**Pneumatic hand rehabilitation glove, left hand**

**Who and why**
- For people who cannot open or close one hand after a stroke, and who practise at home between therapy visits.
- Our home-care brand sells it online and has it made under contract. The wearer must be able to use it with the other hand alone.

**Product**
- A soft, air-driven glove with a portable, battery-fed pump box.

**What it does**
- Bends each finger through at least 170° over its three joints and the thumb through 90°, and brings them back to straight.
- Works against 0.05 N m at each driven joint when closing, and 0.03 N m when opening.
- Completes a stroke in 5 s or less.
- Lets the wearer leave out any digit.
- Frees the hand within 2 s of switching off or losing power.

**Limits**
- Glove: 200 g. Everything together: 600 g.
- Box: 150 × 120 × 60 mm with its air connector fitted, hose excluded.
- At most 6.25 W, for 2 hours on a charge.
- The air connection at the box stands a 50 N pull. Any control on the hand stands 0.3 N m.
- No hard part against the skin. Skin-side materials assessed to ISO 10993-1.

**What it fits**
- A large adult left hand, knuckles about 20 mm apart, wrist 175 to 195 mm round.
- A USB-C charging lead, 5 V, with a moulded plug body of up to 12.35 × 6.5 mm.
- Our sensor glove for the healthy hand, which has a USB-A plug of 12 × 4.5 mm.

**Volume and cost**
- 30,000 a year.
- Factory cost of US$30 or less, packed.

---

## What a limp hand asks of the air

Three cases size the glove. Closing is hardest at the full fist, where the actuator has stretched furthest. Opening is hardest at the straight finger, where only suction pulls. The third case is a 50 N yank on the air connection.

The 20 mm between knuckles limits the width of anything on a finger. The 200 g limit keeps pump, battery and powered valves in the box.

## Layouts weighed

| Question | Chosen | Rejected | Why it loses |
|---|---|---|---|
| Actuator | A bellows along the back of each digit | An air cylinder | At a 12.25 mm lever, 170° takes 36 mm of stroke. Barrel and rod would make over 72 mm of stiff length on a curling finger |
| Opening | Suction in the same bellows | Return springs | Springs that give 0.03 N m would leave about 0.035 N m of the fist's 0.065 N m; 0.05 is needed |
| Leaving out a digit | One hose, and a hand valve per digit | Five solenoid valves | They take five hoses. Even with every coil held at half voltage, the air units would draw 4.4 + 5.25 / 4 = 5.7 W, and a cell aged to 80% would last 1.8 hours |
| Bellows | One moulding per digit | One bellows per section | 33 bellows would have 66 sealed ends; this layout has 5 |

The US$30 aim settles on one pump: a second one for suction would likely cost more than the two small valves that reverse the first.

## Torque at the fist

The bellows has a crest of 17.2 mm and a root of 10 mm. Its effective area is π/4 × (8.6 + 5)² = 145 mm², so 85 kPa pushes with about 12 N before the folds' own stiffness is taken off. The bellows' axis stands 11.5 mm above the cloth, and the fold lies 0.75 mm deeper, in the middle of the pinched cloth. That gives the 12.25 mm lever, and about 0.15 N m gross.

Stretched folds push back. I estimate 5.3 N left on a wearer's fist, or 0.065 N m. At 30 kPa of suction the estimate is 3.3 N at the straight finger, or 0.04 N m. Lever and section are alike on every digit, but the little finger bends its fist over fewer sections, and a single section serves the thumb's base joint (45° from flat). These stretch further, so less closing torque is left there.

Long fingers have seven sections of four folds; thumb and little finger have six. On a long finger, two sections serve the knuckle (70°), two the middle joint (80°) and one the tip (45°), 195° in all. The little finger shares the same 195° among four sections. The thumb has 105°.

Brackets hold the bellows down between sections. Each is an open horseshoe that snaps over a neck, and a plate welded to its studs from inside the cloth closes it. The bellows therefore needs no joint at a bracket. Its only seal is the inlet neck, bonded into a cap.

## Cloth that grows over the knuckles

The back of a finger lengthens as it bends. From the 64° resting curl to a fist, with the cloth about 10 mm above the joints, it grows 2.29 rad × 10 mm = 23 mm. The orange finger cloth is therefore four-way stretch neoprene. The black hand panel and cuff are loop-faced neoprene, which hook tape grips anywhere, and are meant to be closed with one hand.

The finger strips flare to 26 mm, wider than the fingers stand apart. They cannot be cut in one piece with the knuckle panel, and are sewn to it. A jersey sleeve and pocket under each strip hold the last two bones. Foam lining covers every backing plate, and reaches at least 1.3 mm past the ends of the manifold's two. The manifold's base overhangs the cuff's edge by 22.5 mm, above bare skin, so a lining of its own covers it there and reaches 2 mm past it.

## Four finger valves side by side

The manifold's finger ports are 13.5 mm apart, but a handle is 24 mm long for leverage. Level valves would foul each other when shut. They sit 12.5 to 18 mm past their tubes' first bends and lean by different angles.

Each plug turns 90° between two lugs. At 0.3 N m each lug takes 0.3 / (2 × 0.0037) = 41 N, which bends its root at about 25 MPa. Moist PA6 yields at about 45 MPa, so it carries that; the plug's own stops are thicker, 1.6 mm against 1 mm.

A digit shut off under pressure would stay curled until its handle was turned back. Each plug therefore has a groove, 0.8 mm wide and 0.6 mm deep, that meets the digit's tube when the valve is shut and lets its air out under the body. The liner may bulge 0.2 mm into it, which leaves 0.3 mm². About 30 ml of free air at some 40 ml/s then takes 30 / 40 = 0.75 s. The groove is one more place to keep tight: when the valve is open, 2 mm of squeezed liner parts it from either port.

## One pump, two directions

Two three-way solenoid valves, one on each pump port, join the pump's pressure or its suction to the glove. A stroke needs about 150 ml of free air. The 4 l/min pump averages some 38 ml/s up to 85 kPa, so filling takes 3.9 s, and ending the suction first takes about 0.3 s.

A relief valve opens at 90 kPa and a vacuum valve at 35 kPa of suction, should the controller fail. A normally open vent valve empties the glove whenever its coil loses power.

At full voltage, pump, two solenoids and vent valve draw 4.4 + 1.4 + 0.35 = 6.15 W, which leaves 0.1 W for the board. Once the coils have pulled in, the board therefore halves their voltage. That saves ¾ × 1.75 = 1.3 W, and the air units draw 4.84 W. One 3.7 V, 3.5 Ah cell holds 12.95 Wh, or 2.07 hours at the full 6.25 W.

## Packing the box

Pump (58 mm long) and cell (68 mm) lie side by side behind the board, with the solenoids above the pump. Air tubes in the box, but for the pressure sensor's, have a 3 mm bore in 6 mm, because they bend as tightly as 8 mm radius under suction. The glove's tubes and hose have a 3.5 mm bore. Wires run behind the cradles to five plugs in one open bay. No wire goes to the glove.

## Materials and processes at 30,000 a year

| Pieces | Material | Process | What it asks of the shape |
|---|---|---|---|
| Bellows, 5 | Copolyester | Blow moulding | Crests rounded to 0.9 mm so they blow less thin; thumb and little finger share a mould |
| Brackets, 28; caps, 10; plates, 40 | ABS | Injection moulding | Draft, caps with cored feet, studs that weld |
| Valve body; plug | PA6; acetal | Injection moulding | Seat tapered 0.6° a side |
| Valve liner | Silicone | Rubber moulding | No seam across a seal |
| Manifold, shell, rear cover, chassis, light box | ABS | Injection moulding | Draft; 2 mm case walls |
| Face panel and light guide | PC | Injection moulding, one onto the other | Windows filled flush |
| Glove cloth, linings, hook tape | Fabric | Die cutting; pockets heat-set | Flat patterns with single bends |
| Pads; pump rings | Foam | Die cut; sawn from tube | Plain shapes |
| Board | FR4 | Etched and soldered | Sockets reached from the rear |
| Touch springs, 3 | Spring steel | Coiled and tinned | 5.6 mm free, pressed to 4.4 mm |

Pump, the box's valves, cell, hose, fittings, coupling and screws are bought.

## Building and mending it

1. Sew the cloth. Bond the caps on each bellows and leak-test it.
2. Lay the bellows on the cloth, snap the brackets over, weld the plates from inside, then glue the linings and sew in the sleeves.
3. Weld the manifold's base to its plates through the cuff and glue the hand lining over them. Build the finger valves and their feed tubes onto the distributor and lay it in the base. Join the other tubes, thumb valve and hose, then close the cover and glue the manifold's lining under its base, over the screws.
4. Glue the face into the shell from the front. Fit light box, board and chassis from behind, then the air units and cell. Close the rear cover.

Four screws open the box, and the cell unplugs. The hose parts at a thumb latch. A leaking bellows is bonded and shut in by welded plates, so it means a new glove.

## Check against the brief

- **Bend, 170° and 90°, and back to straight:** to be tested on hands; the sections allow 195° and 105°.
- **Joint torque:** missed when closing the little finger and the thumb's base joint, to be tested elsewhere; estimates are 0.065 N m closing and 0.04 N m opening. The little finger and the thumb's base joint have less when closing and, by the same estimate, fall short. Each needs a seventh section of four folds, with shorter brackets to make room for it; a fifth fold in a section would instead let it buckle sideways at about 128 × (4/5)² = 82 kPa, down from an estimated 128 and under the working 85. Whether shorter brackets hold, and what the added air costs in stroke time, is to be worked out.
- **Stroke, 5 s:** to be tested; estimate 4.2 s for closing. The time for opening is to be worked out.
- **Leaving out a digit:** not shown. Each digit has its valve, but turning it with one hand waits for the saddles below.
- **Free within 2 s:** to be tested. Open digits should vent in under a second, and a digit whose valve is shut empties through its plug's groove in an estimated 0.75 s.
- **Nothing hard on the skin:** to be tested. All 40 plates are lined, and so is the manifold's base where it overhangs the cuff. ISO 10993-1: to be tested.
- **Mass:** to be weighed; estimates are 165 g for the glove and about 500 g in all.
- **Box:** met, 130.5 × 103 × 54 mm with the connector in, against 150 × 120 × 60 mm.
- **Power, 6.25 W:** to be tested; the air units' ratings leave only 0.1 W for board and lamps while the coils pull in, and 1.4 W once they are held at half voltage. **Two hours:** to be tested; at 6.25 W a new cell has under 4% to spare, an aged one none. With the coils held at half voltage, the air units take 9.7 Wh in two hours. A cell aged to 80% holds 10.4 Wh, which leaves 0.3 W for board and lamps. Whether the coils still hold against the air is to be tested.
- **50 N pull:** to be tested at latch and barb. Nothing clamps the hose on its barb, so its grip is to be worked out first; short of 50 N, it needs a clamp.
- **0.3 N m on a valve:** missed. Plug and lugs hold it, but soft tubes cannot keep a valve from turning with its handle, so a saddle on the glove must hold each body and leave the groove's outlet free. How saddles stand under five valves that lean differently is to be worked out; whether the cloth keeps them from twisting, and whether the tubes stay on their barbs, is to be tested.
- **Fit and one-handed use:** to be tested; the cuff should span about 170 to 200 mm.
- **USB plugs:** openings of 13 × 7.1 and 13.6 × 6.4 mm pass both. The sockets behind them aren't in the model yet; how deep the plugs mate is to be tested.
- **US$30:** not costed. Hand valves, one pump, the shared bellows mould and die-cut cloth serve it.

The weakest spot is the bellows' crest. It may blow as thin as about 0.2 mm, the outside of a bend opens it furthest, and its fatigue life is untested.

Not yet in the model that follows:
- **Release waits for:** valve saddles, the two USB sockets, and the seventh sections with their shorter brackets.

design.py (build123d, millimetres) builds the pieces and their assembly, and ends with product, the parts list, where each made piece names the folder of its shop programs. Its other words: bodies: what moves as one, the first standing still; joins: how the copies of a body hold; joints: a tree, each at 0 in the pose drawn; holds_by: the pair that keeps a setting, or hand, or load; stops: copies that meet at the end of a range; cables: drawn only; order: each copy with the way it comes from, and how far; show: about six seconds of the product at work; stands: false if it is held, hung or bolted down; mounted: what a wall, door or bench holds; tube: a soft hose that may be pinched shut; slings: cloth or cord fast to two bodies; bends: pressed aside as the other moves; yearly: how many are made in a year; spec: the ratings, loads, sizes and flows of such a product; drives: what moves each axis; tools: tool points with their payload. Part 1 of 3:

FILE: design.py
"""Pneumatic hand rehabilitation glove (left hand) with its battery pump box."""

import math
from collections import namedtuple
from functools import cache

from build123d import *


DRAFT = 1
RIB_DRAFT = 0.5
PLAY = 0.2

# Air tube, and the barb that it is stretched over
TUBE_D, TUBE_BORE = 6, 3.5
BOX_TUBE_BORE = 3  # the thicker wall keeps the tight bends in the pump box open under suction
BARB_L, BARB_D, BARB_CREST, BARB_TIP, AIRWAY = 6, 4.1, 4.5, 3.8, 2
BARB_NOSE, BARB_BACK = 2.5, 0.7

# Bellows: sections of four folds, with a plain neck under each bracket and in each cap
FOLDS, FOLD_W, CREST_R, ROOT_R = 4, 3.1, 8.6, 5
CREST_ROUND, ROOT_ROUND = 0.9, 0.4  # a sharper crest blows thin
BELLOWS_WALL, CEMENT, FOLD_GAP = 0.4, 0.03, 0.1
INLET_SEAT, TIP_SEAT, NECK_RUN = 2.4, 4.7, 8  # the necks' ends, from the middle of their caps; the inlet's is trimmed from its run
NECK_FLAT, NECK_ROUND, SEAT_LEAD = 0.6, 3, 0.7

# Brackets, caps and backing plates
BAND_D, BAND_L, BAND_WALL = 17, 7.4, 1.4
BAND_HEIGHT, INLET_D, TIP_NOSE, TIP_ROUND = 11.5, 14.4, 6.5, 1.6
FOOT_L, FOOT_H, LEG_W, LEG_H = 6.6, 3.4, 11.6, 7
HEEL_W, HEEL_L, HEEL_H = 11, 13, 2.8
TIP_CORE, INLET_CORE = (14, 6.4), (5.8, 4)
THROAT_W, BORE_EDGE = 8.4, 0.3  # the neck gives 0.8 on each side as it snaps through
STUD_D, STUD_PITCH, PILOT_D, PILOT_L, CLOTH_PINCH = 3, 11.6, 1.8, 0.8, 0.5
PLATE_W, PLATE_L, PLATE_T = 16.4, 6.4, 1.2
FOLD_START = BAND_L / 2 + FOLD_GAP

# Cloth
CLOTH_T, SLEEVE_CLOTH, HOOK_T, SEAM_CORD = 2, 1, 1, 1.2
ZIGZAG_THREAD, ZIGZAG_W, ZIGZAG_STEP = 0.5, 3, 2
ROOT_W, FINGER_W, LITTLE_W, THUMB_W, FLARE_END, FINGER_TAB, THUMB_TAB = 22, 26, 24.5, 33, 10, 15, 12
LINK_L, LINK_ROUND, KNUCKLE_ROUND, ARCH_ROUND = 19.2, 20, 4, 12
ROOT_SEAM, LITTLE_ROOT_W, WEB_BOTTOM, WEB_GAP, WEB_ROUND = 6, 18.5, 8.4, 3.4, 1.5
# Sleeve and pocket under a digit: radius, the nose's centre ahead of the tip cap and over the strip's underside, the slope to the strip, the length, and the width of its mouth
Sleeve = namedtuple("Sleeve", "radius ahead rise slope length mouth")
FINGER_SLEEVE, THUMB_SLEEVE = Sleeve(12, -1.5, 3, 20, 43, 22), Sleeve(15.5, -5, 5.5, 16, 37, 27.5)
POCKET_MOUTH = 6.5
LINING_T, LINING_W, LINING_L, LINING_ROUND = 2, 19, 12, 5
CUFF_EDGE, CUFF_TOP, WRIST_DEPTH, PALM_RISE, EDGE_ROUND, CUFF_ROUND = -61, -35, 42, 4, 8, 6
WRAP_TOP, WRAP_SHOULDER, WRAP_END = 20, (22, -4), 16  # the broad flap over the heel of the palm
FLAP_TOP, FLAP_SHOULDER, FLAP_END, FLAP_ROUND, CUFF_HOOK, CUFF_HOOK_AT = -14, 14, -32, 16, (32, 28), (-9, -38)
TONGUE_LEFT, TONGUE_RIGHT, TONGUE_FLARE, TONGUE_END = -12, 13.2, 23, -72.5  # two diameters of cloth round the manifold's studs
SIDE_SEAM, THUMB_SEAM = 36, 16
WEB_LOW, WEB_TOP, THUMB_EDGE = -22, 25, 9
STRAP_LEFT, STRAP_RIGHT, STRAP_END, STRAP_TURN, STRAP_ROUND = -3, 24, -17, 37, 8
STRAP_WAIST, STRAP_BAND = (22, 43), (-11, 19)  # its edges: x where it leaves the thumb's web, y round the little finger's edge of the hand
PATCH_W, PATCH_L, PATCH_AT = 14, 25, (9, 4)

# Digits, in the hand's frame: x to the thumb, y along the middle finger, z out of the back of the hand.
# The back of the hand is arched: ring and little finger each roll away from their neighbour, fan out from it, and stand further back.
BRACKET_PITCH, INLET_PITCH = 21.5, 19
FINGER_CURL, SHORT_CURL, KNUCKLE_CURL, BALL_CURL = 16, 12, 4, 18
RING_ARCH, LITTLE_ARCH = (14, 6, 7.5), (8, 4, 4.5)  # roll, fan, set-back


def beside(neighbour, roll, fan, back):
    half = Pos(-INLET_PITCH / 2, 0, 0) * Rot(0, 0, fan / 2)
    return neighbour * Pos(0, -back, 0) * half * Rot(0, -roll, 0) * half


MIDDLE = Pos(1, 0, 0)
INDEX = Pos(22.5, -9.3, 0) * Rot(0, 0, -3)
RING = beside(MIDDLE, *RING_ARCH)
LITTLE = beside(RING, *LITTLE_ARCH)
THUMB = Pos(35.5, -37, -19.7) * Rot(0, 0, -18.5) * Rot(0, 67, 0) * Rot(0, 0, -15)
HAND_EDGE = LITTLE * Pos(-17.5, 0, 0) * Rot(0, RING_ARCH[0] + LITTLE_ARCH[0] - 90, 0)
PALM = Pos(0, CUFF_EDGE, -WRIST_DEPTH) * Rot(PALM_RISE, 0, 0) * Pos(0, -CUFF_EDGE, 0)
WEB = Pos(34, 0, 0) * Rot(0, 0, -3) * Rot(0, 50, 0)
# A joint of the hand is served by one or two bellows sections: knuckle 70, middle joint 80, tip 45; thumb 45 and 60 degrees
FINGER_BENDS = {"knuckle 1": 35, "knuckle 2": 35, "middle joint 1": 40, "middle joint 2": 40, "tip joint": 45}
LITTLE_BENDS = {"knuckle 1": 45, "knuckle 2": 50, "middle joint": 50, "tip joint": 50}  # its short bones share the same 195 degrees among four
THUMB_BENDS = {"base joint": 45, "tip joint 1": 30, "tip joint 2": 30}

# Finger valve
VALVE_D, VALVE_BELOW, VALVE_ABOVE, VALVE_SHOULDER, VALVE_TURN = 8.6, 5, 5.5, 4.6, 90
VALVE_BORE, VALVE_FLOOR, PLUG_TAPER, LUG_H, LUG_ANGLE = 5.8, 1, 0.6, 1.7, 45
LINER_BORE, LINER_L, LINER_KEY = 4, 5.4, (6.8, 1.2)
PLUG_D, PLUG_CORE, PLUG_COLLAR, PLUG_HEAD = 4.4, 2.3, 1.2, (6.2, 0.8)  # the plug squeezes the liner's wall by 22%
LINER_TOP = VALVE_ABOVE - PLUG_COLLAR
HUB_D, HUB_HOLE, HANDLE_TOP, HANDLE_L, HANDLE_W, HANDLE_H = 9.2, 4.4, 12.5, 24, 4.2, 3.2
BLEED_W, BLEED_DEPTH = 0.8, 0.6  # the plug's groove, which empties a digit that is shut off
THUMB_VALVE_AT, THUMB_VALVE_LEAN, TUBE_LEAD = -24, 22, 2.7
# How far up its tube each valve sits, and its lean toward the thumb: neighbouring handles clear each other by 0.6 in every setting.
FINGER_VALVES = {"little": (12.5, 2), "ring": (16, 9), "middle": (12.5, 18), "index": (18, 10.5)}

# Manifold
MANIFOLD_W, MANIFOLD_L, MANIFOLD_R, MANIFOLD_WALL = 54, 31, 13, 1.5
COVER_H, BASE_H, MANIFOLD_EDGE, NOTCH_D, GRIP_NOTCH_D = 8, 6, 2, 6.5, 5.5
MANIFOLD = Pos(-10.5, -68, BASE_H)
MANIFOLD_FEET = [Pos(14.5, y, -BASE_H) for y in (1.5, 8.5)]
PORT_PITCH, WRIST_PORT = 13.5, 3.5
RAIL_D, RAIL_BORE, RAIL_L, RAIL_SHOULDER, RAIL_CAP, RAIL_SPIGOT = 7.6, 4.4, 47.6, 4.3, 1, 1.8
MANIFOLD_SCREWS, MANIFOLD_SEAT = [(x, -8.5) for x in (-PORT_PITCH, PORT_PITCH)], 2.4
LOOP_DROP, LOOP_REACH, LOOP_LEADS = 35.2, 46, (12.3, 13)

# Pump box, in its own frame: x right, y up, z out of the face
BOX_W, BOX_H, BOX_D, BOX_R, WALL = 85, 130.5, 54, 15.5, 2
SHELL_D, BEVEL_D, BEVEL_W, BEZEL_STEP, FRONT_EDGE = BOX_D - WALL, 7, 1.2, 0.4, 1.1
PANEL_INSET, PANEL_T = 3.5, 1.2
PANEL_GATE, GATE_RELIEF = (-22, 0), 8  # room for the gate scars of face panel, light guide and light box
VENT_D, VENT_AT, VENT_PITCH, VENT_COUNT = 1.3, (15.3, -38.3), (4, 4.3), (6, 4)
KEY_D, KEY_RING, KEY_BRIDGE, KEY_MIDDLE, KEY_PITCH = 17.3, 1.3, 1.1, -18.8, 21.6
KEYS = [(0, KEY_MIDDLE + k * KEY_PITCH) for k in (1, 0, -1)]
DIGIT_Y, DIGIT_PITCH, DIGIT_HALF_W, DIGIT_HALF_H, DIGIT_SLANT = 28.3, 11.2, 3.5, 7.4, 8
SEGMENT_W, BAR_L, POST_L = 1.6, 5.3, 5.7
GUIDE_W, GUIDE_BOTTOM, GUIDE_TOP, GUIDE_T, LIGHT_BOX_T = 25, -52, 39.5, 0.8, 4.4
CASE_SCREWS = [(x, y) for x in (-31.5, 31.5) for y in (-54.5, 54.5)]
POST_D, POST_END, POST_PILOT, POST_CORE, CASE_SEAT = 6.5, -48, 2.3, 4.4, -50
LIP_T, LIP_H, RIB_T, COVER_KEY_Y = 1.2, 2.5, 1.4, 36
SMALL_PILOT, SMALL_CLEAR, SMALL_BOSS = 1.75, 2.5, 5.2

# Board
BOARD_T, BOARD_LEFT, BOARD_RIGHT, BOARD_HALF_H, BOARD_NOTCH = 1.6, -24, 39.2, 61.5, (25, 48)
BOARD_FRONT = -PANEL_T - GUIDE_T - LIGHT_BOX_T
BOARD_BACK = BOARD_FRONT - BOARD_T
BOARD_SCREWS = [(-19, -35), (-19, 28), (31, 43), (31, -12), (19, -56.5)]
USB_Y, USB_Z, USB_WINDOW = 34, BOARD_BACK - 1.6, (13, 7.1)  # passes the overmould of a USB Type-C plug, 12.35 x 6.5, even with square corners
MIRROR_X, MIRROR_Y, MIRROR_Z, MIRROR_WINDOW = 14.5, 49.1, BOARD_BACK - 3.6, (13.6, 6.4)  # passes the mirror glove's USB Type-A plug, 12 x 4.5
MIRROR_LEGS, MIRROR_LEG_PITCH, MIRROR_LEG_D, MIRROR_ROOM = 2.7, 13.14, 2.3, (17, 15)
WINDOW_ROUND = 0.8
SOCKETS = {"pump": (31, -20.5, 2), "vent": (31, -27.5, 2), "valve A": (31, -34, 2), "valve B": (31, -40.5, 2), "cell": (21.5, -47.5, 3)}  # JST PH: x, y, poles
SOCKET_BAY = (16, -51.5, -16.3)  # left, bottom and top of the deck's opening; each plug has 16 mm of finger room up to the rim
PH_PITCH, PH_DEPTH, PH_HEIGHT, PH_OFFSET, PH_HOLE, PH_PLUG_TOP = 2, 4.5, 6, 0.55, 0.75, 7.8
SPRING_D, SPRING_WIRE, SPRING_FREE = 7, 0.5, 5.6
SENSOR_W, SENSOR_H, NOZZLE_D, NOZZLE_L, NOZZLE_BORE = 7, 3.5, 3, 6.5, 1
SENSOR_TUBE, SENSOR_HOLE = (4.5, 2.5), 6

# Pump, solenoid valves, cell and chassis
DECK, DECK_T, DECK_EDGES, AXIS_Z, CRADLE_Z = -14.9, 1.8, (-38.5, 36, -62.2, 53.9), -33, -30
PUMP_X, PUMP_Y, MOTOR_D, MOTOR_L, HEAD_D, HEAD_L = -23, -50, 24.4, 31, 30, 27
SLEEVE_D, SLEEVE_T, SLEEVE_L, SLEEVE_SQUEEZE, PUMP_RIBS, PUMP_STOP_Z = 30, 3, 7, 0.8, (-43, -24), -22.5
CELL_X, CELL_Y, CELL_D, CELL_L, CELL_RIBS, CELL_END = 2.5, -49, 18.6, 68, (-43, 6), 1.5
TRAY_T, TRAY_SIDE, TRAY_TOP, CELL_FINS = 1.7, 10.3, -27.5, (-3.5, 3.5)
SOLENOID_Y, SOLENOID_T, COIL_W, COIL_L, BLOCK_W, BLOCK_L = 44, 13, 15, 20, 11, 10
SOLENOID_X = PUMP_X + COIL_L / 2
FRONT_Z, REAR_Z = AXIS_Z + SOLENOID_T / 2, AXIS_Z - SOLENOID_T / 2
POCKET_TOP, PAD, PAD_SQUEEZE = -44, (14, 10, 3), 1
RISER_X, BRANCH_Y, TEE_Y, RELIEF_Y, FITTING_SHOULDER, BEND_R = 17, 20, -3, -18, 3, 9
DUMP_X, DUMP_Y, DUMP_RIBS = 33, 29, (13, 25)
VACUUM_LEG, VACUUM_TURN, FITTING_HUB = 7.5, 12, 6.4
LEAD_D, LEAD_PITCH, LEAD_X, LEAD_LOW, LEAD_HIGH, LEAD_Z, LEAD_DROP = 1.2, 1.4, 23, -57, 58, -45, -27

# Thumb-latch quick coupling: the socket's M10 x 1 shank has two flats, and the elbow insert swivels in it
FLANGE_D, FLANGE_T, MOUNT_D, MOUNT_L, MOUNT_FLATS, THREAD_PITCH = 16, 9, 10, 9, 8.6, 1
WASHER_D, WASHER_T, NUT_T = 18, 0.9, 5
STEM_D, STEM_L, LATCH_D, LATCH_AT, LATCH_T = 6, 10, 5, 6.5, 0.8
ELBOW_D, ELBOW_AT, ELBOW_SHOULDER, CHAMFER = 8, 5, 6, 0.5

# Where glove and box stand
SLOPE = math.tan(math.radians(DRAFT))
GLOVE = Pos(-222, 60, 105.8) * Rot(0, 0, -27) * Rot(90, 0, 0)
BOX = Rot(90 + DRAFT, 0, 0) * Pos(0, BOX_H / 2 - SHELL_D * SLOPE, 0)
AIR_Z = AXIS_Z + (MOUNT_L + BARB_L / 2) * SLOPE
AIR_PORT = Pos(BOX_W / 2 - (SHELL_D + AIR_Z) * SLOPE, TEE_Y, AIR_Z) * Rot(0, 90 - DRAFT, 0)
HOSE_RUN, HOSE_BEND = [(-275, -165), (95, -150), (95, 75)], 18


def at(place, *point):
    return (place * Pos(*point)).position


def way(place, *direction):
    return at(place, *direction) - place.position


# ---------------------------------------------------------------- the digits

Digit = namedtuple("Digit", "stations curls bends")


def span(curl):
    """The cloth from one bracket to the next, which is shorter on the inside of a bend."""
    return LINK_L if curl >= SHORT_CURL else BRACKET_PITCH - BAND_HEIGHT * math.radians(curl)


def half_link(curl):
    """From a bracket to the cloth's fold line before the next one."""
    return Pos(0, span(curl) / 2, 0) * Rot(-curl / 2, 0, 0)


def link(curl):
    return half_link(curl) * Rot(-curl / 2, 0, 0) * Pos(0, span(curl) / 2, 0)


def chain(curls, root=Location()):
    """The brackets' places on the cloth, from the resting curl of each section."""
    stations = [root]
    for curl in curls:
        stations.append(stations[-1] * link(curl))
    return stations


def about(curls, datum):
    """The brackets' places as seen from one of them."""
    behind = [chain(curls[k:datum])[-1].inverse() for k in range(datum)]
    return behind + chain(curls[datum:])


def digit(root, curls, bends):
    """The last sections serve the joints."""
    return Digit(chain(curls, root), curls, bends)


LONG_CURLS = [0] * 3 + [FINGER_CURL] * 4
LITTLE_CURLS = [0, 0, KNUCKLE_CURL] + [FINGER_CURL] * 3
THUMB_CURLS, GUSSET_BRACKET = [0, BALL_CURL, 0, 0] + [SHORT_CURL] * 2, 2
DIGITS = {
    "thumb": digit(THUMB, THUMB_CURLS, THUMB_BENDS),
    "index": digit(INDEX, LONG_CURLS, FINGER_BENDS),
    "middle": digit(MIDDLE, LONG_CURLS, FINGER_BENDS),
    "ring": digit(RING, LONG_CURLS, FINGER_BENDS),
    "little": digit(LITTLE, LITTLE_CURLS, LITTLE_BENDS),
}
LONG_FINGERS = ("index", "middle", "ring")
FINGERS = (*LONG_FINGERS, "little")
GUSSET = DIGITS["thumb"].stations[GUSSET_BRACKET]


# ---------------------------------------------------------------- cloth

Fold = namedtuple("Fold", "parent line angle radius allowance")


def outline(corners):
    """A polygon; a corner's third number rounds it."""
    with BuildSketch() as sketch:
        Polygon(*[c[:2] for c in corners], align=None)
        for x, y, radius in (c for c in corners if len(c) == 3):
            fillet(sketch.vertices().sort_by_distance((x, y, 0))[0], radius)
    return sketch.sketch


class Cloth:
    """A flat pattern, outer face at z = 0, and the round folds in which it lies. Facet k follows fold k."""

    def __init__(self, thickness=CLOTH_T, base=Location(), corners=(), studs=()):
        self.thickness, self.facets, self.folds = thickness, [base], [None]
        self.corners, self.holes, self.flaps = list(corners), [], ()
        for y in studs:
            self.punch(0, Pos(0, y, 0))

    def fold(self, parent, onto, radius, near=(0, 0, 0)):
        """Folds the facet's flap at near over until it lies in the plane of onto, and returns the new facet."""
        plane = Plane(self.facets[parent].inverse() * onto)
        normal, lean = plane.z_dir, math.hypot(plane.z_dir.X, plane.z_dir.Y)
        turn = math.atan2(lean, normal.Z)
        start = normal.dot(plane.origin) / lean - (radius + self.thickness) * math.tan(turn / 2)
        line = Rot(0, 0, math.degrees(math.atan2(normal.Y, normal.X))) * Pos(start, 0, 0)
        line *= Pos(0, at((self.facets[parent] * line).inverse(), *near).Y, 0)
        self.folds.append(Fold(parent, line, math.degrees(turn), radius, turn * (radius + self.thickness / 2)))
        self.facets.append(self.through(self.folds[-1], 1))
        return len(self.facets) - 1

    def through(self, fold, part):
        centre = -fold.radius - self.thickness
        roll = Pos(0, 0, centre) * Rot(0, fold.angle * part, 0) * Pos(-fold.allowance * part, 0, -centre)
        return self.facets[fold.parent] * fold.line * roll * fold.line.inverse()

    def flat(self, facet, place, x, y):
        point = at(self.facets[facet].inverse() * place, x, y, 0)
        return point.X, point.Y

    def across(self, facet, y, place=Location()):
        """Where the start and the end of the fold before this facet reach y."""
        fold, points = self.folds[facet], []
        for part in (0, 1):
            line = fold.line * Pos(fold.allowance * part, 0, 0)
            seen = place.inverse() * self.through(fold, part) * line
            point = at(line, 0, (y - seen.position.Y) / way(seen, 0, 1, 0).Y, 0)
            points.append((point.X, point.Y))
        return points

    def punch(self, facet, station):
        self.holes += [self.flat(facet, station, x, 0) for x in (-STUD_PITCH / 2, STUD_PITCH / 2)]

    def solid(self):
        reach = 400
        beyond = lambda line: line * Pos(reach / 2, 0, 0) * Face.make_rect(reach, 2 * reach)
        with BuildSketch() as pattern:
            add(outline(self.corners))
            if self.holes:
                with Locations(*self.holes):
                    Circle(STUD_D / 2, mode=Mode.SUBTRACT)
        left = {0: pattern.face()}
        with BuildPart() as cloth:
            for k, facet in enumerate(self.facets):
                face = left[k]
                for child, fold in enumerate(self.folds):
                    if fold and fold.parent == k:
                        flap = min(ShapeList([face & beyond(fold.line)]).faces(), key=lambda f: f.distance_to(fold.line.position))
                        loft([self.rib(flap, fold, n / 8) for n in range(9)])
                        left[child] = (flap & beyond(fold.line * Pos(fold.allowance, 0, 0))).face()
                        face = (face - flap).face()
                extrude(facet * face, self.thickness, dir=way(facet, 0, 0, -1))
        return cloth.part

    def rib(self, face, fold, part):
        line = fold.line * Pos(fold.allowance * part, 0, 0)
        cut = face & Edge.make_line(at(line, 0, -400, 0), at(line, 0, 400, 0))
        ys = [at(line.inverse(), *v).Y for v in cut.vertices()]
        corners = [(0, min(ys), 0), (0, max(ys), 0), (0, max(ys), -self.thickness), (0, min(ys), -self.thickness)]
        return Face(Wire.make_polygon([at(self.through(fold, part) * line, *c) for c in corners]))


def sunk(place, depth):
    return place * Pos(0, 0, -depth)


def palm(depth):
    """The outer face of a layer that lies so far outside the palm's wrap."""
    return sunk(PALM, depth) * Rot(0, 180, 0)


def seen(frame, place, x, y):
    return tuple(at(frame.inverse() * place, x, y, 0))[:2]


HALF_W, HALF_LINK = ROOT_W / 2, LINK_L / 2
OUTER_FLAP, CUFF_MIDDLE = HOOK_T + CLOTH_T, (CUFF_EDGE + CUFF_TOP) / 2
STRAP = WEB * Pos(0, 0, HOOK_T + CLOTH_T)


@cache
def gusset_cloth():
    """Carries the thumb's third bracket, and folds over into the web, where the strap hooks on."""
    c, slope = Cloth(studs=(0,)), GUSSET.inverse() * WEB
    web = c.fold(0, slope, CUFF_ROUND)
    c.corners = [
        (HALF_W, -HALF_LINK), (THUMB_W / 2, THUMB_SEAM), (-THUMB_W / 2, THUMB_SEAM),
        *c.across(web, WEB_TOP, slope), c.flat(web, slope, 0, WEB_TOP), c.flat(web, slope, 0, WEB_LOW), *c.across(web, -HALF_LINK)[::-1],
    ]
    return c


def arched_cloth(thickness=CLOTH_T, depth=0):
    """A layer of the back of the hand with its two creases, and the facet under each finger."""
    c, radius = Cloth(thickness, sunk(Location(), depth)), ARCH_ROUND - depth
    ring = c.fold(0, sunk(RING, depth), radius)
    return c, {"index": 0, "middle": 0, "ring": ring, "little": c.fold(ring, sunk(LITTLE, depth), radius)}


def back_seam(c, facets):
    """Where the black cloth meets the orange, from the index to the little finger."""
    return [c.flat(facets[name], DIGITS[name].stations[0], x, SIDE_SEAM) for name, x in (("index", HALF_W), ("index", -HALF_W), ("ring", 0), ("little", 0), ("little", -HALF_W))]


@cache
def hand_cloth():
    """Back of the hand, with a tongue under the manifold. It wraps round the little finger's edge and over the heel of the palm, where the flap from the thumb's side hooks on."""
    (c, facets), cuff = arched_cloth(), (0, CUFF_MIDDLE, 0)
    thumb = facets["thumb"] = c.fold(0, THUMB, 5, near=cuff)
    outer = c.fold(thumb, palm(OUTER_FLAP), CUFF_ROUND, near=cuff)
    edge = c.fold(facets["little"], HAND_EDGE, EDGE_ROUND)
    wrap = c.fold(edge, palm(0), EDGE_ROUND)
    c.flaps = (wrap, outer)
    on_palm = lambda facet, *corners: [(*c.flat(facet, PALM, x, y), r) for x, y, r in corners]
    dart = c.across(thumb, WEB_LOW - 3)
    c.corners = [
        *[p for f in (wrap, edge) for p in c.across(f, CUFF_EDGE)[::-1]],
        (TONGUE_LEFT, CUFF_EDGE), (TONGUE_LEFT, TONGUE_END, 4), (TONGUE_RIGHT, TONGUE_END, 8), (TONGUE_FLARE, CUFF_EDGE),
        *c.across(outer, CUFF_EDGE),
        *on_palm(outer, (FLAP_END, CUFF_EDGE, FLAP_ROUND), (FLAP_END, FLAP_TOP, FLAP_ROUND), (FLAP_SHOULDER, FLAP_TOP, FLAP_ROUND)),
        *c.across(outer, CUFF_TOP)[::-1], c.flat(thumb, THUMB, HALF_W, THUMB_EDGE),
        c.flat(thumb, GUSSET, HALF_W, -HALF_LINK), c.flat(thumb, GUSSET, *gusset_cloth().corners[-1]),
        *dart[::-1], (dart[0][0], WEB_LOW), c.flat(0, WEB, 0, WEB_LOW + 3), c.flat(0, WEB, 0, WEB_TOP),
        *back_seam(c, facets), c.across(edge, WRAP_TOP)[1], *c.across(wrap, WRAP_TOP),
        *on_palm(wrap, (-WRAP_END, WRAP_TOP, 30), (*WRAP_SHOULDER, FLAP_ROUND), (WRAP_END, CUFF_EDGE, 8)),
    ]
    for name, facet in facets.items():
        for station in DIGITS[name].stations[:2]:
            c.punch(facet, station)
    for foot in MANIFOLD_FEET:
        c.punch(0, MANIFOLD * foot)
    return c


def root_bracket(name):
    """A finger's strip begins just behind the first bracket past its knuckle."""
    return 1 + next(k for k, curl in enumerate(DIGITS[name].curls) if curl)


def width_of(name):
    return {"thumb": THUMB_W, "little": LITTLE_W}.get(name, FINGER_W)


def root_half(name):
    return LITTLE_ROOT_W / 2 if name == "little" else HALF_W


def web_corners(left, right):
    """The bottom of the web between two fingers, on each one's edge: just short of the knuckle that stands further back."""
    knuckles = {name: DIGITS[name].stations[root_bracket(name) - 1] for name in (left, right)}
    corners = []
    for name, other in ((right, left), (left, right)):
        y = min(WEB_BOTTOM, seen(knuckles[name], knuckles[other], HALF_W if other == left else -HALF_W, WEB_BOTTOM)[1])
        apart = -seen(knuckles[other], knuckles[name], 0, y)[0]
        corners.append((name, knuckles[name], (apart - math.copysign(WEB_GAP, apart)) / 2, y))
    return corners


def knuckle_cloth():
    """One piece over all four knuckles, with the round webs and the roots of the fingers."""
    c, facets = arched_cloth()
    c.corners = back_seam(c, facets)[::-1]
    for name, after in zip(FINGERS, [*FINGERS[1:], None]):
        *held, root = DIGITS[name].stations[2:root_bracket(name) + 1]
        for station in held:
            c.punch(facets[name], station)
        stub = c.fold(facets[name], root, KNUCKLE_ROUND, near=root.position)
        c.corners += [c.flat(stub, root, side * root_half(name), -ROOT_SEAM) for side in (1, -1)]
        if after:
            c.corners += [(*c.flat(facets[finger], *spot), WEB_ROUND) for finger, *spot in web_corners(after, name)]
    return c


def hand_lining_cloth():
    """Covers the plates on the back of the hand, and laps the seam to the knuckle panel."""
    c, facets = arched_cloth(LINING_T, CLOTH_T)
    low, top, half = -LINING_L / 2, 2 * BRACKET_PITCH + LINING_L / 2, LINING_W / 2
    rim = [("index", half, low), ("index", half, top), ("middle", half, top), ("middle", 2 - half, top), ("little", -half, top), ("little", -half, low)]
    right = at(MANIFOLD * MANIFOLD_FEET[0], half, 0, 0).X  # past the ends of the manifold's plates
    c.corners = [(TONGUE_LEFT, CUFF_EDGE + LINING_L), (TONGUE_LEFT, TONGUE_END, 4), (right, TONGUE_END, 4), (right, CUFF_EDGE),
                 *[(*c.flat(facets[name], DIGITS[name].stations[0], x, y), 2) for name, x, y in rim]]
    return c


def manifold_lining_cloth():
    """Pads the manifold's base where it overhangs the cuff, round the tongue, and reaches past its edge."""
    middle, reach, gap = MANIFOLD.position, 2, 1
    left, right = (middle.X + side * (MANIFOLD_W / 2 + reach) for side in (-1, 1))
    low = middle.Y - MANIFOLD_L / 2 - reach
    return Cloth(LINING_T, corners=[
        (left, low, MANIFOLD_R), (right, low, MANIFOLD_R), (right, TONGUE_END + right - TONGUE_RIGHT - 2 * gap), (TONGUE_RIGHT + gap, TONGUE_END - gap),
        (TONGUE_LEFT - gap, TONGUE_END - gap), (TONGUE_LEFT - gap, CUFF_EDGE - gap), (left, CUFF_EDGE - gap),
    ])


def strap_cloth():
    """Sewn on beside the little finger's bellows, round that edge of the hand, over the palm, up through the web of the thumb, and hooked onto the gusset."""
    c, (inner, outer), (low, high) = Cloth(base=STRAP), STRAP_WAIST, STRAP_BAND
    over = c.fold(0, STRAP * Pos(0, STRAP_TURN, 0) * Rot(-90, 0, 0), STRAP_ROUND)
    across = c.fold(over, palm(CLOTH_T), STRAP_ROUND, near=at(PALM, inner, STRAP_TURN, 0))
    edge = c.fold(across, sunk(HAND_EDGE, -CLOTH_T), EDGE_ROUND + CLOTH_T)
    root = c.fold(edge, sunk(LITTLE, -CLOTH_T), EDGE_ROUND + CLOTH_T)
    turn = lambda x: c.across(over, x, STRAP * Rot(0, 0, -90))
    waist = lambda x: c.across(across, x, Rot(0, 0, -90))
    band = lambda y: [*c.across(edge, y), *c.across(root, y), c.flat(root, LITTLE, -INLET_PITCH / 2, y - at(LITTLE, -HALF_W, 0, 0).Y)]
    c.corners = [
        (STRAP_LEFT, STRAP_END, 9), (STRAP_RIGHT, STRAP_END, 16), turn(STRAP_RIGHT)[0], turn(STRAP_RIGHT - 3)[1], *waist(outer),
        (*c.flat(across, PALM, inner, low), 30), *band(low), *band(high)[::-1], (*c.flat(across, PALM, inner - STRAP_ROUND, high), STRAP_ROUND),
        *waist(inner)[::-1], turn(STRAP_LEFT + STRAP_ROUND + CLOTH_T)[1], turn(STRAP_LEFT)[0],
    ]
    return c


def strip_cloth(curls, width, tab, root):
    """A digit's cloth about its first bracket, from the corners of its root to the flat tab past the tip cap. Every stud stands in a closed hole."""
    c, stations, half, facet = Cloth(studs=(0,)), chain(curls), width / 2, 0
    for place, curl in zip(stations[1:], curls):
        facet = c.fold(facet, place, LINK_ROUND) if curl else facet
        c.punch(facet, place)
    c.corners = [*[(-x, y) for x, y in root[::-1]], *root, *[(*c.flat(facet, stations[-1], x, tab), half - 0.5) for x in (half, -half)]]
    return c


def finger_strip_cloth(name="index"):
    """It flares wider than the fingers stand apart, so it is cut by itself and blind-stitched to the knuckle panel."""
    return strip_cloth(DIGITS[name].curls[root_bracket(name):], width_of(name), FINGER_TAB, [(root_half(name), -ROOT_SEAM), (FINGER_W / 2, FLARE_END)])


def thumb_strip_cloth():
    return strip_cloth(THUMB_CURLS[-len(THUMB_BENDS):], THUMB_W, THUMB_TAB, [(THUMB_W / 2, THUMB_SEAM - BRACKET_PITCH)])


def sleeve_axis(s):
    """From the tip cap's place to the centre of the pocket's nose, with y along the sleeve."""
    return Pos(0, s.ahead, s.rise - CLOTH_T) * Rot(s.slope, 0, 0)


def sleeve_side(s, curl):
    """The sleeve seen from the side, y and z about its axis: the strip's underside from the pocket back, and the seam to the pocket."""
    tip = sleeve_axis(s).inverse()
    before = tip * link(curl).inverse()
    side = lambda place, y, z=0: tuple(at(place, 0, y, z - CLOTH_T))[1:]
    under = [side(tip, -POCKET_MOUTH), side(tip, -HALF_LINK), side(before, -HALF_LINK), side(before * link(curl).inverse(), -LINK_L)]
    (y0, z0), (y1, z1) = under[-2:]
    under[-1] = (-s.length, z0 + (z1 - z0) * (s.length + y0) / (y0 - y1))
    return under, lambda z: under[0][0] - (under[0][1] - z) * math.tan(math.radians(s.slope))


def sleeve_cloth(s, curl):
    """The sleeve's flat pattern, rolled from the seam at one edge of the strip to that at the other."""
    (under, seam), middle = sleeve_side(s, curl), s.radius - SLEEVE_CLOTH / 2
    edge = [(math.acos(-z / middle), y) for y, z in under]
    front = [(turn := edge[0][0] * k / 8, seam(-middle * math.cos(turn))) for k in range(7, -8, -1)]
    half = max(turn for turn, _ in edge) - SEAM_CORD / middle
    c = Cloth(SLEEVE_CLOTH, Rot(0, 180 - math.degrees(half), 0) * Pos(0, 0, s.radius))
    c.folds.append(Fold(0, Pos(0, -s.length / 2, 0), 2 * math.degrees(half), s.radius - SLEEVE_CLOTH, 2 * half * middle))
    c.corners = [((half + turn) * middle, y) for turn, y in [*edge[::-1], *front, *[(-turn, y) for turn, y in edge]]]
    return c


def patch_cloth(thickness=HOOK_T, w=PATCH_W, l=PATCH_L, corner=1):
    return Cloth(thickness, corners=[(x * w / 2, y * l / 2, corner) for x, y in ((-1, -1), (1, -1), (1, 1), (-1, 1))])


def cuff_hook_cloth():
    return patch_cloth(HOOK_T, *CUFF_HOOK, 4)


def lining_cloth():
    """Pads one backing plate."""
    return patch_cloth(LINING_T, LINING_W, LINING_L, LINING_ROUND)


def sleeve_lining_cloth(s=FINGER_SLEEVE):
    """Pads the plate at a sleeve's mouth. Its ends are caught in the sleeve's two seams, and stay them where the lift is greatest."""
    return patch_cloth(LINING_T, s.mouth, LINING_L)


def seam_lining_cloth():
    """Pads two of the thumb's backing plates, and laps the seam between them."""
    return patch_cloth(LINING_T, LINING_W, BRACKET_PITCH + LINING_L, 3)


def pad_cloth():
    return patch_cloth(PAD[2], *PAD[:2])


def make_hand_panel():
    return hand_cloth().solid()


def make_hand_lining():
    return hand_lining_cloth().solid()


def make_manifold_lining():
    return manifold_lining_cloth().solid()


def make_lining():
    return lining_cloth().solid()


def make_sleeve_lining():
    return sleeve_lining_cloth().solid()


def make_thumb_lining():
    return sleeve_lining_cloth(THUMB_SLEEVE).solid()


def make_seam_lining():
    return seam_lining_cloth().solid()


def make_thumb_gusset():
    return gusset_cloth().solid()


def make_hand_strap():
    return strap_cloth().solid()


def make_knuckle_panel():
    return knuckle_cloth().solid()


def make_finger_strip():
    return finger_strip_cloth().solid()


def make_little_strip():
    return finger_strip_cloth("little").solid()


def make_thumb_strip():
    return thumb_strip_cloth().solid()


def make_hook_patch():
    return patch_cloth().solid()


def make_cuff_hook():
    return cuff_hook_cloth().solid()


def make_foam_pad():
    return pad_cloth().solid()


def make_finger_sleeve(s=FINGER_SLEEVE, curl=FINGER_CURL):
    """Holds the digit's last two bones to the strip. It lies shallow when empty, and stretches over a finger."""
    (under, seam), below = sleeve_side(s, curl), -2 * s.radius
    with BuildPart() as sleeve:
        with BuildSketch(Plane.XZ):
            Circle(s.radius)
            Circle(s.radius - SLEEVE_CLOTH, mode=Mode.SUBTRACT)
        extrude(amount=s.length)
        with BuildSketch(Plane.YZ):
            Polygon(*under, (-s.length, below), (seam(below), below), align=None)
        extrude(amount=2 * s.radius, both=True, mode=Mode.INTERSECT)
    return sleeve.part


def make_thumb_sleeve():
    return make_finger_sleeve(THUMB_SLEEVE, SHORT_CURL)


def fingertip(s, wall=0, run_on=0):
    """The sleeve's round nose, pad upward on the strip's underside, less wall; its sides and mouth are carried on by run_on."""
    radius, along = s.radius - wall, Plane(Pos(0, s.ahead, -s.rise) * Rot(-s.slope, 0, 0) * Rot(0, 90, 0))
    with BuildPart() as tip:
        with BuildSketch(along):
            with BuildLine():
                Polyline((0, radius), (0, -2 * radius), (radius, -2 * radius), (radius, 0))
                CenterArc((0, 0), radius, 0, 90)
            make_face()
        revolve(axis=Axis(along.origin, along.y_dir))
        with Locations((0, -POCKET_MOUTH - run_on, 0)):
            Box(4 * radius, 4 * radius, 4 * radius, align=(Align.CENTER, Align.MIN, Align.MIN), mode=Mode.INTERSECT)
        if run_on:
            extrude(tip.faces().filter_by(Plane.XY), run_on, dir=(0, 0, -1))
    return tip.part


def make_fingertip_pocket(s=FINGER_SLEEVE):
    """Closes the sleeve, and is set back under the strip's tab."""
    with BuildPart() as pocket:
        add(fingertip(s))
        add(fingertip(s, SLEEVE_CLOTH, 1), mode=Mode.SUBTRACT)
    return pocket.part


def make_thumb_pocket():
    return make_fingertip_pocket(THUMB_SLEEVE)


# ---------------------------------------------------------------- actuators


def bellows_fold(wall):
    """One fold about z, less wall: a round crest, two flanks, and a round into each root."""
    crest, root = Vector(CREST_R - CREST_ROUND, 0), Vector(ROOT_R + ROOT_ROUND, FOLD_W / 2)
    flank = math.degrees(math.atan2(root.Y, root.X - crest.X) - math.acos((CREST_ROUND + ROOT_ROUND) / (root - crest).length))
    with BuildPart() as fold:
        with BuildSketch(Plane.XZ):
            with BuildLine():
                top = CenterArc(crest, CREST_ROUND - wall, -flank, 2 * flank)
                rounds = [CenterArc((root.X, side * root.Y), ROOT_ROUND + wall, 180, side * flank) for side in (-1, 1)]
                for end, arc in enumerate(rounds):
                    Line(top @ end, arc @ 1)
                Polyline(rounds[0] @ 0, (0, -root.Y), (0, root.Y), rounds[1] @ 0)
            make_face()
        revolve(axis=Axis.Z)
    return fold.part


@cache
def bellows_section(curl, wall):
    """The folds from one bracket to the next, less wall. The three roots share the resting curl."""
    half, root = math.radians(curl / 2), ROOT_R - wall
    roots = (span(curl) / 2 - FOLD_START - FOLD_W) * math.cos(half) + BAND_HEIGHT * math.sin(half) - FOLD_W * math.cos(half / 3)
    place = BAND_AXIS * Pos(0, 0, FOLD_START)
    with BuildPart() as body:
        for k in range(FOLDS):
            add(place * Pos(0, 0, FOLD_W / 2) * bellows_fold(wall))
            place *= Pos(0, 0, FOLD_W)
            if k < FOLDS - 1 and curl:
                pivot, turn = Pos(0, roots / math.sin(half), 0), curl / (FOLDS - 1)
                revolve(place * Face(Wire.make_circle(root)), Axis((place * pivot).position, (-1, 0, 0)), turn)
                place *= pivot * Rot(-turn, 0, 0) * pivot.inverse()
            elif k < FOLDS - 1:
                add(place * pin(2 * root, 0, land := 2 * roots / (FOLDS - 1)))
                place *= Pos(0, 0, land)
    return body.part


def neck_flat(wall):
    """What the flat takes from a neck, less wall. It faces the cloth, and clocks the cap."""
    flat, ramp, reach = ROOT_R - NECK_FLAT - wall, BAND_L / 2 - SEAT_LEAD + wall * math.tan(math.radians(22.5)), 2 * NECK_RUN
    with BuildPart() as cut:
        with BuildSketch(Plane.YZ):
            Polygon((flat, -reach), (flat + reach, -reach), (flat + reach, ramp + reach), (flat, ramp), align=None)
        extrude(amount=reach, both=True)
    return cut.part


def bellows_neck(wall, shut=False):
    """An end of the bellows toward -z, less wall: the inlet's as blown, or the tip's, which is blown shut."""
    with BuildPart() as neck:
        add(pin(2 * (ROOT_R - wall), wall - TIP_SEAT if shut else -NECK_RUN, FOLD_START))
        if shut:
            fillet(neck.faces().sort_by(Axis.Z)[0].edges(), NECK_ROUND - wall)
        add(neck_flat(wall), mode=Mode.SUBTRACT)
    return neck.part


def bellows_body(curls, datum=0, wall=0):
    """The outside of a digit's bellows as blown, about its datum bracket, or with a wall the room in it."""
    stations = about(curls, datum)
    neck = pin(2 * (ROOT_R - wall), -FOLD_START, FOLD_START)
    with BuildPart() as body:
        add([place * bellows_section(curl, wall) for place, curl in zip(stations, curls)])
        add([place * BAND_AXIS * neck for place in stations[1:-1]])
        add([stations[0] * BAND_AXIS * bellows_neck(wall), stations[-1] * BAND_AXIS * Rot(0, 180, 0) * bellows_neck(wall, shut=True)])
    return body.part


def make_bellows(curls=LONG_CURLS, datum=0):
    """One straight blow moulding from inlet to fingertip, bent to these curls as it is fitted. Its only seal is the inlet neck, bonded by the outside that the mould forms."""
    with BuildPart() as bellows:
        add(bellows_body(curls, datum))
        add(bellows_body(curls, datum, BELLOWS_WALL), mode=Mode.SUBTRACT)
        add(about(curls, datum)[0] * BAND_AXIS * pin(4 * ROOT_R, -2 * NECK_RUN, -INLET_SEAT), mode=Mode.SUBTRACT)
    return bellows.part


def make_little_bellows():
    return make_bellows(LITTLE_CURLS)


def make_thumb_bellows():
    return make_bellows(THUMB_CURLS, GUSSET_BRACKET)


def turned(points):
    """A round body about z, from its (radius, z) outline."""
    with BuildPart() as body:
        with BuildSketch(Plane.XZ):
            Polygon(*points, align=None)
        revolve(axis=Axis.Z)
    return body.part


def barb_outline(start, sign=1):
    crest = BARB_L - BARB_NOSE
    return [(d / 2, start + sign * z) for d, z in ((BARB_CREST, 0), (BARB_D, BARB_BACK), (BARB_D, crest - BARB_BACK), (BARB_CREST, crest), (BARB_TIP, BARB_L))]


def barb(shoulder):
    """A spigot along z: a shoulder of the tube's size, then the barb."""
    return turned([(0, 0), (TUBE_D / 2, 0), (TUBE_D / 2, shoulder), *barb_outline(shoulder), (0, shoulder + BARB_L)])


def pin(d, start, end):
    return turned([(0, start), (d / 2, start), (d / 2, end), (0, end)])


def cone(d, start, end, draft=DRAFT):
    """A boss or a core pin that is d across at start, and narrows toward end."""
    return turned([(0, start), (d / 2, start), (d / 2 - abs(end - start) * math.tan(math.radians(draft)), end), (0, end)])


def airway(mouth, shank=0):
    """The drafted core pin of a moulded barb, from its mouth inward; its shank stands outside."""
    inner, outer = AIRWAY / 2, AIRWAY / 2 + mouth * math.tan(math.radians(PLUG_TAPER))
    return turned([(0, 0), (inner, 0), (outer, mouth), *[(outer, mouth + shank)] * bool(shank), (0, mouth + shank)])


BAND_AXIS = Pos(0, 0, BAND_HEIGHT) * Rot(-90, 0, 0)
BACKWARD = Rot(180, 0, 0)


def neck_seat(floor):
    """The cemented seat of a bellows' neck, with a taper, a lead-in and a flat; floor is measured from the band's middle."""
    face, bore = BAND_L / 2, ROOT_R + CEMENT
    mouth = bore + (floor + face - SEAT_LEAD) * math.tan(math.radians(PLUG_TAPER))
    with BuildPart() as room:
        add(turned([(0, -floor), (bore, -floor), (mouth, face - SEAT_LEAD), (bore + 0.6, face), (0, face)]))
        add(neck_flat(-CEMENT).rotate(Axis((0, bore - NECK_FLAT, -floor), (-1, 0, 0)), PLUG_TAPER), mode=Mode.SUBTRACT)
    return room.part


PLATE_Z, HINGE_DEPTH = CLOTH_PINCH - CLOTH_T - PLATE_T, (CLOTH_T - CLOTH_PINCH) / 2


def studs():
    """The plate is welded to the shoulders and pinches the cloth; the pilots locate it, and end 0.4 inside it."""
    shoulder = PLATE_Z + PLATE_T
    end = shoulder - PILOT_L
    with BuildPart() as pair:
        with GridLocations(STUD_PITCH, 0, 2, 1):
            add(turned([(0, 1), (STUD_D / 2, 1), (STUD_D / 2, shoulder), (PILOT_D / 2, shoulder), (PILOT_D / 2, end + 0.3), (PILOT_D / 2 - 0.2, end), (0, end)]))
    return pair.part


def band(d):
    """A ring on a waisted foot, with the two studs that pass through the cloth."""
    face, rim = BAND_L / 2, d / 2 - BAND_L / 2 * SLOPE
    with BuildPart() as body:
        with BuildSketch(Plane.XZ) as foot:
            Rectangle(BAND_D, FOOT_H, align=(Align.CENTER, Align.MIN))
            fillet(foot.vertices().group_by(Axis.Y)[-1], 0.8)
            Rectangle(LEG_W - BAND_D + d, LEG_H, align=(Align.CENTER, Align.MIN))
        extrude(amount=FOOT_L / 2, both=True, taper=DRAFT)
        add(BAND_AXIS * turned([(0, -face), (rim - 0.3, -face), (rim, 0.3 - face), (d / 2, 0), (rim, face - 0.3), (rim - 0.3, face), (0, face)]))
        add(studs())
    return body.part


def foot_core(width, height, floor):
    """Cores a cap's foot out from the side toward +y, clear of the neck's seat."""
    with BuildPart() as core:
        with BuildSketch(Plane.XZ.offset(-BAND_L / 2)):
            with Locations((0, BAND_WALL + height / 2)):
                RectangleRounded(width, height, 0.5)
        extrude(amount=BAND_L / 2 + floor, taper=DRAFT)
        add(BAND_AXIS * cone(2 * (ROOT_R + BAND_WALL) + 0.4, -floor, BAND_L / 2), mode=Mode.SUBTRACT)
    return core.part


def make_bracket():
    """A horseshoe that snaps over a neck of the bellows from above. The plate that is welded to its two legs closes it."""
    face, draft = BAND_L / 2, (BAND_L / 2 - BORE_EDGE) * SLOPE
    side = lambda r: [(r + draft + BORE_EDGE, -face), (r + draft, BORE_EDGE - face), (r, 0), (r + draft, face - BORE_EDGE), (r + draft + BORE_EDGE, face)]
    with BuildPart() as bracket:
        add(band(BAND_D))
        add(BAND_AXIS * turned([(0, -face), *side(ROOT_R), (0, face)]), mode=Mode.SUBTRACT)
        with BuildSketch():
            Polygon(*side(THROAT_W / 2), *[(-x, -y) for x, y in side(THROAT_W / 2)], align=None)
        extrude(amount=BAND_HEIGHT, mode=Mode.SUBTRACT)
    return bracket.part


def tip_cores():
    """The seat, whose floor backs the bellows' shut end, and the hollow of the foot."""
    return [BAND_AXIS * neck_seat(TIP_SEAT), foot_core(*TIP_CORE, TIP_SEAT)]


def make_tip_cap():
    """Closed toward -y, the fingertip. Its long nose stands on the cloth ahead of the studs, against the bellows' thrust."""
    with BuildPart() as cap:
        with BuildSketch(Plane.XZ) as section:
            Rectangle(BAND_D, BAND_HEIGHT, align=(Align.CENTER, Align.MIN))
            with Locations((0, BAND_HEIGHT)):
                Circle(BAND_D / 2)
        for length in (TIP_NOSE, -BAND_L / 2):
            extrude(section.sketch, length, taper=DRAFT)
        fillet(cap.faces().sort_by(Axis.Y)[0].edges().filter_by_position(Axis.Z, 1, BAND_D * 2), TIP_ROUND)
        add(studs())
        add(tip_cores(), mode=Mode.SUBTRACT)
    return cap.part


def inlet_cores():
    return [BAND_AXIS * neck_seat(INLET_SEAT), foot_core(*INLET_CORE, INLET_SEAT)]


def make_inlet_cap():
    """Its heel stands on the padded hand panel behind the studs, against the bellows' thrust."""
    with BuildPart() as cap:
        add(band(INLET_D))
        with BuildSketch(Plane.XZ):
            with Locations((0, HEEL_H / 2)):
                RectangleRounded(HEEL_W, HEEL_H, 0.8)
        extrude(amount=HEEL_L, taper=DRAFT)
        add(BAND_AXIS * BACKWARD * turned([(0, BAND_L / 2), *barb_outline(BAND_L / 2), (0, BAND_L / 2 + BARB_L)]))
        add(BAND_AXIS * BACKWARD * airway(BAND_L / 2 + BARB_L), mode=Mode.SUBTRACT)
        add(inlet_cores(), mode=Mode.SUBTRACT)
    return cap.part


def make_backing_plate():
    with BuildPart() as plate:
        with BuildSketch():
            SlotOverall(PLATE_W, PLATE_L)
        extrude(amount=PLATE_T)
        fillet(plate.faces().sort_by(Axis.Z)[0].edges(), 0.4)
        with GridLocations(STUD_PITCH, 0, 2, 1):
            Hole((PILOT_D + PLAY) / 2)
    return plate.part


# ---------------------------------------------------------------- finger valves and manifold

ALONG_Y, AGAINST_Y, ALONG_X, AGAINST_X = Rot(-90, 0, 0), Rot(90, 0, 0), Rot(0, 90, 0), Rot(0, -90, 0)

def sector(inner, outer, start, sweep):
    with BuildSketch() as sketch:
        with BuildLine():
            arcs = [CenterArc((0, 0), r, start, sweep) for r in (inner, outer)]
            for end in (0, 1):
                Line(arcs[0] @ end, arcs[1] @ end)
        make_face()
    return sketch.sketch


def tapered(d, low, high):
    """The outline's two points on a valve cone that is d across at the airway."""
    return [(d / 2 + z * math.tan(math.radians(PLUG_TAPER)), z) for z in (low, high)]


def valve_bore():
    """The liner's seat, with a lead-in, two keyways and the plug's hole in the floor."""
    floor, hole = VALVE_FLOOR - VALVE_BELOW, PLUG_D / 2 + PLAY / 2
    seat = tapered(VALVE_BORE, floor, VALVE_ABOVE - PLAY)
    with BuildPart() as bore:
        add(turned([(0, -VALVE_BELOW), (hole, -VALVE_BELOW), (hole, floor), *seat, (seat[1][0] + PLAY, VALVE_ABOVE), (0, VALVE_ABOVE)]))
        with BuildSketch(Plane.XY.offset(-LINER_L / 2)):
            Rectangle(*LINER_KEY)
        extrude(amount=VALVE_ABOVE + LINER_L / 2, taper=-PLUG_TAPER)
    return bore.part


def make_valve_body():
    """The air runs along y; the two lugs on its rim stop the plug open and shut."""
    with BuildPart() as body:
        add(cone(VALVE_D, 0, VALVE_ABOVE))
        add(cone(VALVE_D, 0, -VALVE_BELOW))
        for side in (ALONG_Y, AGAINST_Y):
            add(side * barb(VALVE_SHOULDER))
        for middle in (90, 270):
            extrude(Pos(0, 0, VALVE_ABOVE) * sector(VALVE_BORE / 2 + 0.3, VALVE_D / 2 - 0.12, middle - LUG_ANGLE / 2, LUG_ANGLE), LUG_H, dir=(0, 0, 1))
        add(valve_bore(), mode=Mode.SUBTRACT)
        with BuildSketch(Plane.XY.offset(-VALVE_BELOW)):  # the groove's way out, which the plug's head cannot close
            with Locations((0, VALVE_D / 2)):
                Rectangle(BLEED_W, VALVE_D)
        extrude(amount=VALVE_FLOOR / 2, taper=DRAFT, mode=Mode.SUBTRACT)
        for side in (ALONG_Y, AGAINST_Y):
            add(side * airway(VALVE_SHOULDER + BARB_L), mode=Mode.SUBTRACT)
    return body.part


def liner_bore():
    wall = tapered(LINER_BORE, -LINER_L / 2, LINER_L / 2 - 0.3)
    return turned([(0, -LINER_L / 2), *wall, *[(wall[1][0] + 0.3, z) for z in (LINER_L / 2, LINER_TOP)], (0, LINER_TOP)])


def make_valve_liner():
    """Seals round both ports, and holds the plug where it is set by friction. Its keys reach up to the plug's collar."""
    with BuildPart() as liner:
        add(turned([(0, -LINER_L / 2), *tapered(VALVE_BORE, -LINER_L / 2, LINER_L / 2), (0, LINER_L / 2)]))
        with BuildSketch(Plane.XY.offset(-LINER_L / 2)):
            Rectangle(*LINER_KEY)
        extrude(amount=LINER_L / 2 + LINER_TOP, taper=-PLUG_TAPER)
        add(liner_bore(), mode=Mode.SUBTRACT)
        Cylinder(AIRWAY / 2, VALVE_D, rotation=(90, 0, 0), mode=Mode.SUBTRACT)
    return liner.part


def make_valve_plug(staked=True):
    """Open when its wings lie along y. When it is shut, its groove meets the digit's port and empties the digit to the room. Its hollow tail is heat-staked to a head under the body."""
    seat, foot, wings = VALVE_ABOVE + 0.05, -VALVE_BELOW - PLAY, HANDLE_TOP - HANDLE_H
    (head_d, head_t), collar, core = PLUG_HEAD, (VALVE_BORE - PLAY) / 2, PLUG_CORE / 2
    stem = tapered(PLUG_D, foot, seat - PLUG_COLLAR)
    end = foot - head_t * (1 if staked else (head_d**2 / 4 - core**2) / (stem[0][0] ** 2 - core**2))
    tail = [(head_d / 2, end), (head_d / 2, foot)] if staked else [(stem[0][0] - 0.3, end), (stem[0][0] - 0.03, end + 0.5)]
    with BuildPart() as plug:
        add(turned([(0, end), *tail, *stem, (collar, seat - PLUG_COLLAR), (collar, seat), (0, seat)]))
        add(cone(HUB_D, wings, seat))
        with BuildSketch(Plane.XY.offset(wings)):
            Circle(HUB_D / 2)
            RectangleRounded(HANDLE_W, HANDLE_L, 1.4)
        extrude(amount=HANDLE_H, taper=3 * DRAFT)
        fillet(plug.faces().sort_by(Axis.Z)[-1].edges(), 0.6)
        for middle in (90, 270):
            sweep_room = sector(collar + PLAY, HUB_D, middle - LUG_ANGLE / 2 - VALVE_TURN, LUG_ANGLE + VALVE_TURN)
            extrude(Pos(0, 0, seat) * sweep_room, LUG_H + PLAY, dir=(0, 0, 1), mode=Mode.SUBTRACT)
        add(cone(HUB_HOLE, HANDLE_TOP, wings - 0.5), mode=Mode.SUBTRACT)
        add(cone(PLUG_CORE + 0.2, HANDLE_TOP, AIRWAY + 1), mode=Mode.SUBTRACT)
        add(turned([(0, end), (core, end), (core, foot), (core - 0.05, -AIRWAY - 1), (0, -AIRWAY - 1)]), mode=Mode.SUBTRACT)
        with BuildSketch():
            with Locations((PLUG_D / 2, 0)):
                Rectangle(2 * BLEED_DEPTH, BLEED_W)
        extrude(amount=foot if staked else end, taper=-PLUG_TAPER, mode=Mode.SUBTRACT)
        Cylinder(AIRWAY / 2, VALVE_D, rotation=(90, 0, 0), mode=Mode.SUBTRACT)
    return plug.part


FINGER_PORTS = dict(zip(("little", "ring", "middle", "index"), ((k - 1.5) * PORT_PITCH for k in range(4))))
RAIL_PORTS = [*(Pos(x, 0, 0) * ALONG_Y for x in FINGER_PORTS.values()), *(Pos(x, 0, 0) * AGAINST_Y for x in (-WRIST_PORT, WRIST_PORT))]


def make_distributor():
    """One rail with four barbs to the fingers, and two on the wrist side for hose and thumb."""
    with BuildPart() as rail:
        Cylinder(RAIL_D / 2, RAIL_L, rotation=(0, 90, 0))
        for port in RAIL_PORTS:
            add(port * barb(RAIL_SHOULDER))
        for end in (ALONG_X, AGAINST_X):
            add(end * cone(RAIL_BORE, RAIL_L / 2, 0, RIB_DRAFT), mode=Mode.SUBTRACT)
        for port in RAIL_PORTS:
            add(port * airway(RAIL_SHOULDER + BARB_L), mode=Mode.SUBTRACT)
    return rail.part


def make_distributor_plug():
    spigot = RAIL_BORE / 2 - 0.02
    return turned([(0, -RAIL_SPIGOT), (spigot - 0.3, -RAIL_SPIGOT), (spigot, 0.3 - RAIL_SPIGOT), (spigot, 0), (RAIL_D / 2, 0), (RAIL_D / 2, RAIL_CAP), (0, RAIL_CAP)])


def oval(inset, height, edge):
    """The manifold's body from its seam to height, which may be negative."""
    with BuildPart() as body:
        with BuildSketch():
            RectangleRounded(MANIFOLD_W - 2 * inset, MANIFOLD_L - 2 * inset, MANIFOLD_R - inset)
        extrude(amount=height, taper=DRAFT)
        fillet(body.faces().sort_by(Axis.Z)[-1 if height > 0 else 0].edges(), edge)
    return body.part


def tube_notches():
    return [port * pin(NOTCH_D if way(port, 0, 0, 1).Y > 0 else GRIP_NOTCH_D, RAIL_D, MANIFOLD_L) for port in RAIL_PORTS]


def manifold_half(height):
    """A cup with a notch for each tube, and two saddles for the distributor. The wrist side's notches grip hose and thumb tube against a pull."""
    floor = height - math.copysign(MANIFOLD_WALL, height)
    with BuildPart() as half:
        add(oval(0, height, MANIFOLD_EDGE))
        add(oval(MANIFOLD_WALL, floor, 0.7), mode=Mode.SUBTRACT)
        with BuildSketch(Plane.XY.offset(floor)):
            with Locations(*[(x, -0.4) for x, _ in MANIFOLD_SCREWS]):
                Rectangle(RIB_T, RAIL_D + 5.4)
        extrude(amount=math.copysign(0.5, height) - floor, taper=RIB_DRAFT)
        Cylinder((RAIL_D + PLAY) / 2, RAIL_L, rotation=(0, 90, 0), mode=Mode.SUBTRACT)
        add(tube_notches(), mode=Mode.SUBTRACT)
    return half.part


def make_manifold_cover():
    ceiling = COVER_H - MANIFOLD_WALL
    with BuildPart() as cover:
        add(manifold_half(COVER_H))
        with Locations(*MANIFOLD_SCREWS):
            add(cone(SMALL_BOSS, ceiling, -1))
            add(pin(SMALL_PILOT, -1, ceiling - 0.3), mode=Mode.SUBTRACT)
    return cover.part


def make_manifold_base():
    """Four studs fix it to the cuff, which takes the hose's pull."""
    with BuildPart() as base:
        add(manifold_half(-BASE_H))
        add([foot * studs() for foot in MANIFOLD_FEET])
        with Locations(*MANIFOLD_SCREWS):
            add(cone(SMALL_BOSS + 2, MANIFOLD_WALL - BASE_H, 0))
            add(cone(SMALL_BOSS, 0, -1), mode=Mode.SUBTRACT)
            add(cone(SMALL_BOSS - 0.3, -BASE_H, -MANIFOLD_SEAT), mode=Mode.SUBTRACT)
            Hole(SMALL_CLEAR / 2)
    return base.part


# ---------------------------------------------------------------- tubes


def bent(points, leads):
    """Straights through the points; each corner is an arc that starts its lead before it."""
    points = [Vector(p) for p in points]
    with BuildLine() as path:
        start = points[0]
        for before, corner, after, lead in zip(points, points[1:], points[2:], leads):
            coming, going = (corner - before).normalized(), (after - corner).normalized()
            if (corner - coming * lead - start).length > 0.01:
                Line(start, corner - coming * lead)
            start = corner + going * lead
            TangentArc(corner - coming * lead, start, tangent=coming)
        Line(start, points[-1])
    return path.wire()


def tube(path, d=TUBE_D, bore=TUBE_BORE):
    with BuildPart() as length:
        with BuildSketch(Plane(path @ 0, z_dir=path % 0)):
            Circle(d / 2)
            Circle(bore / 2, mode=Mode.SUBTRACT)
        sweep(path=path)
    return length.part
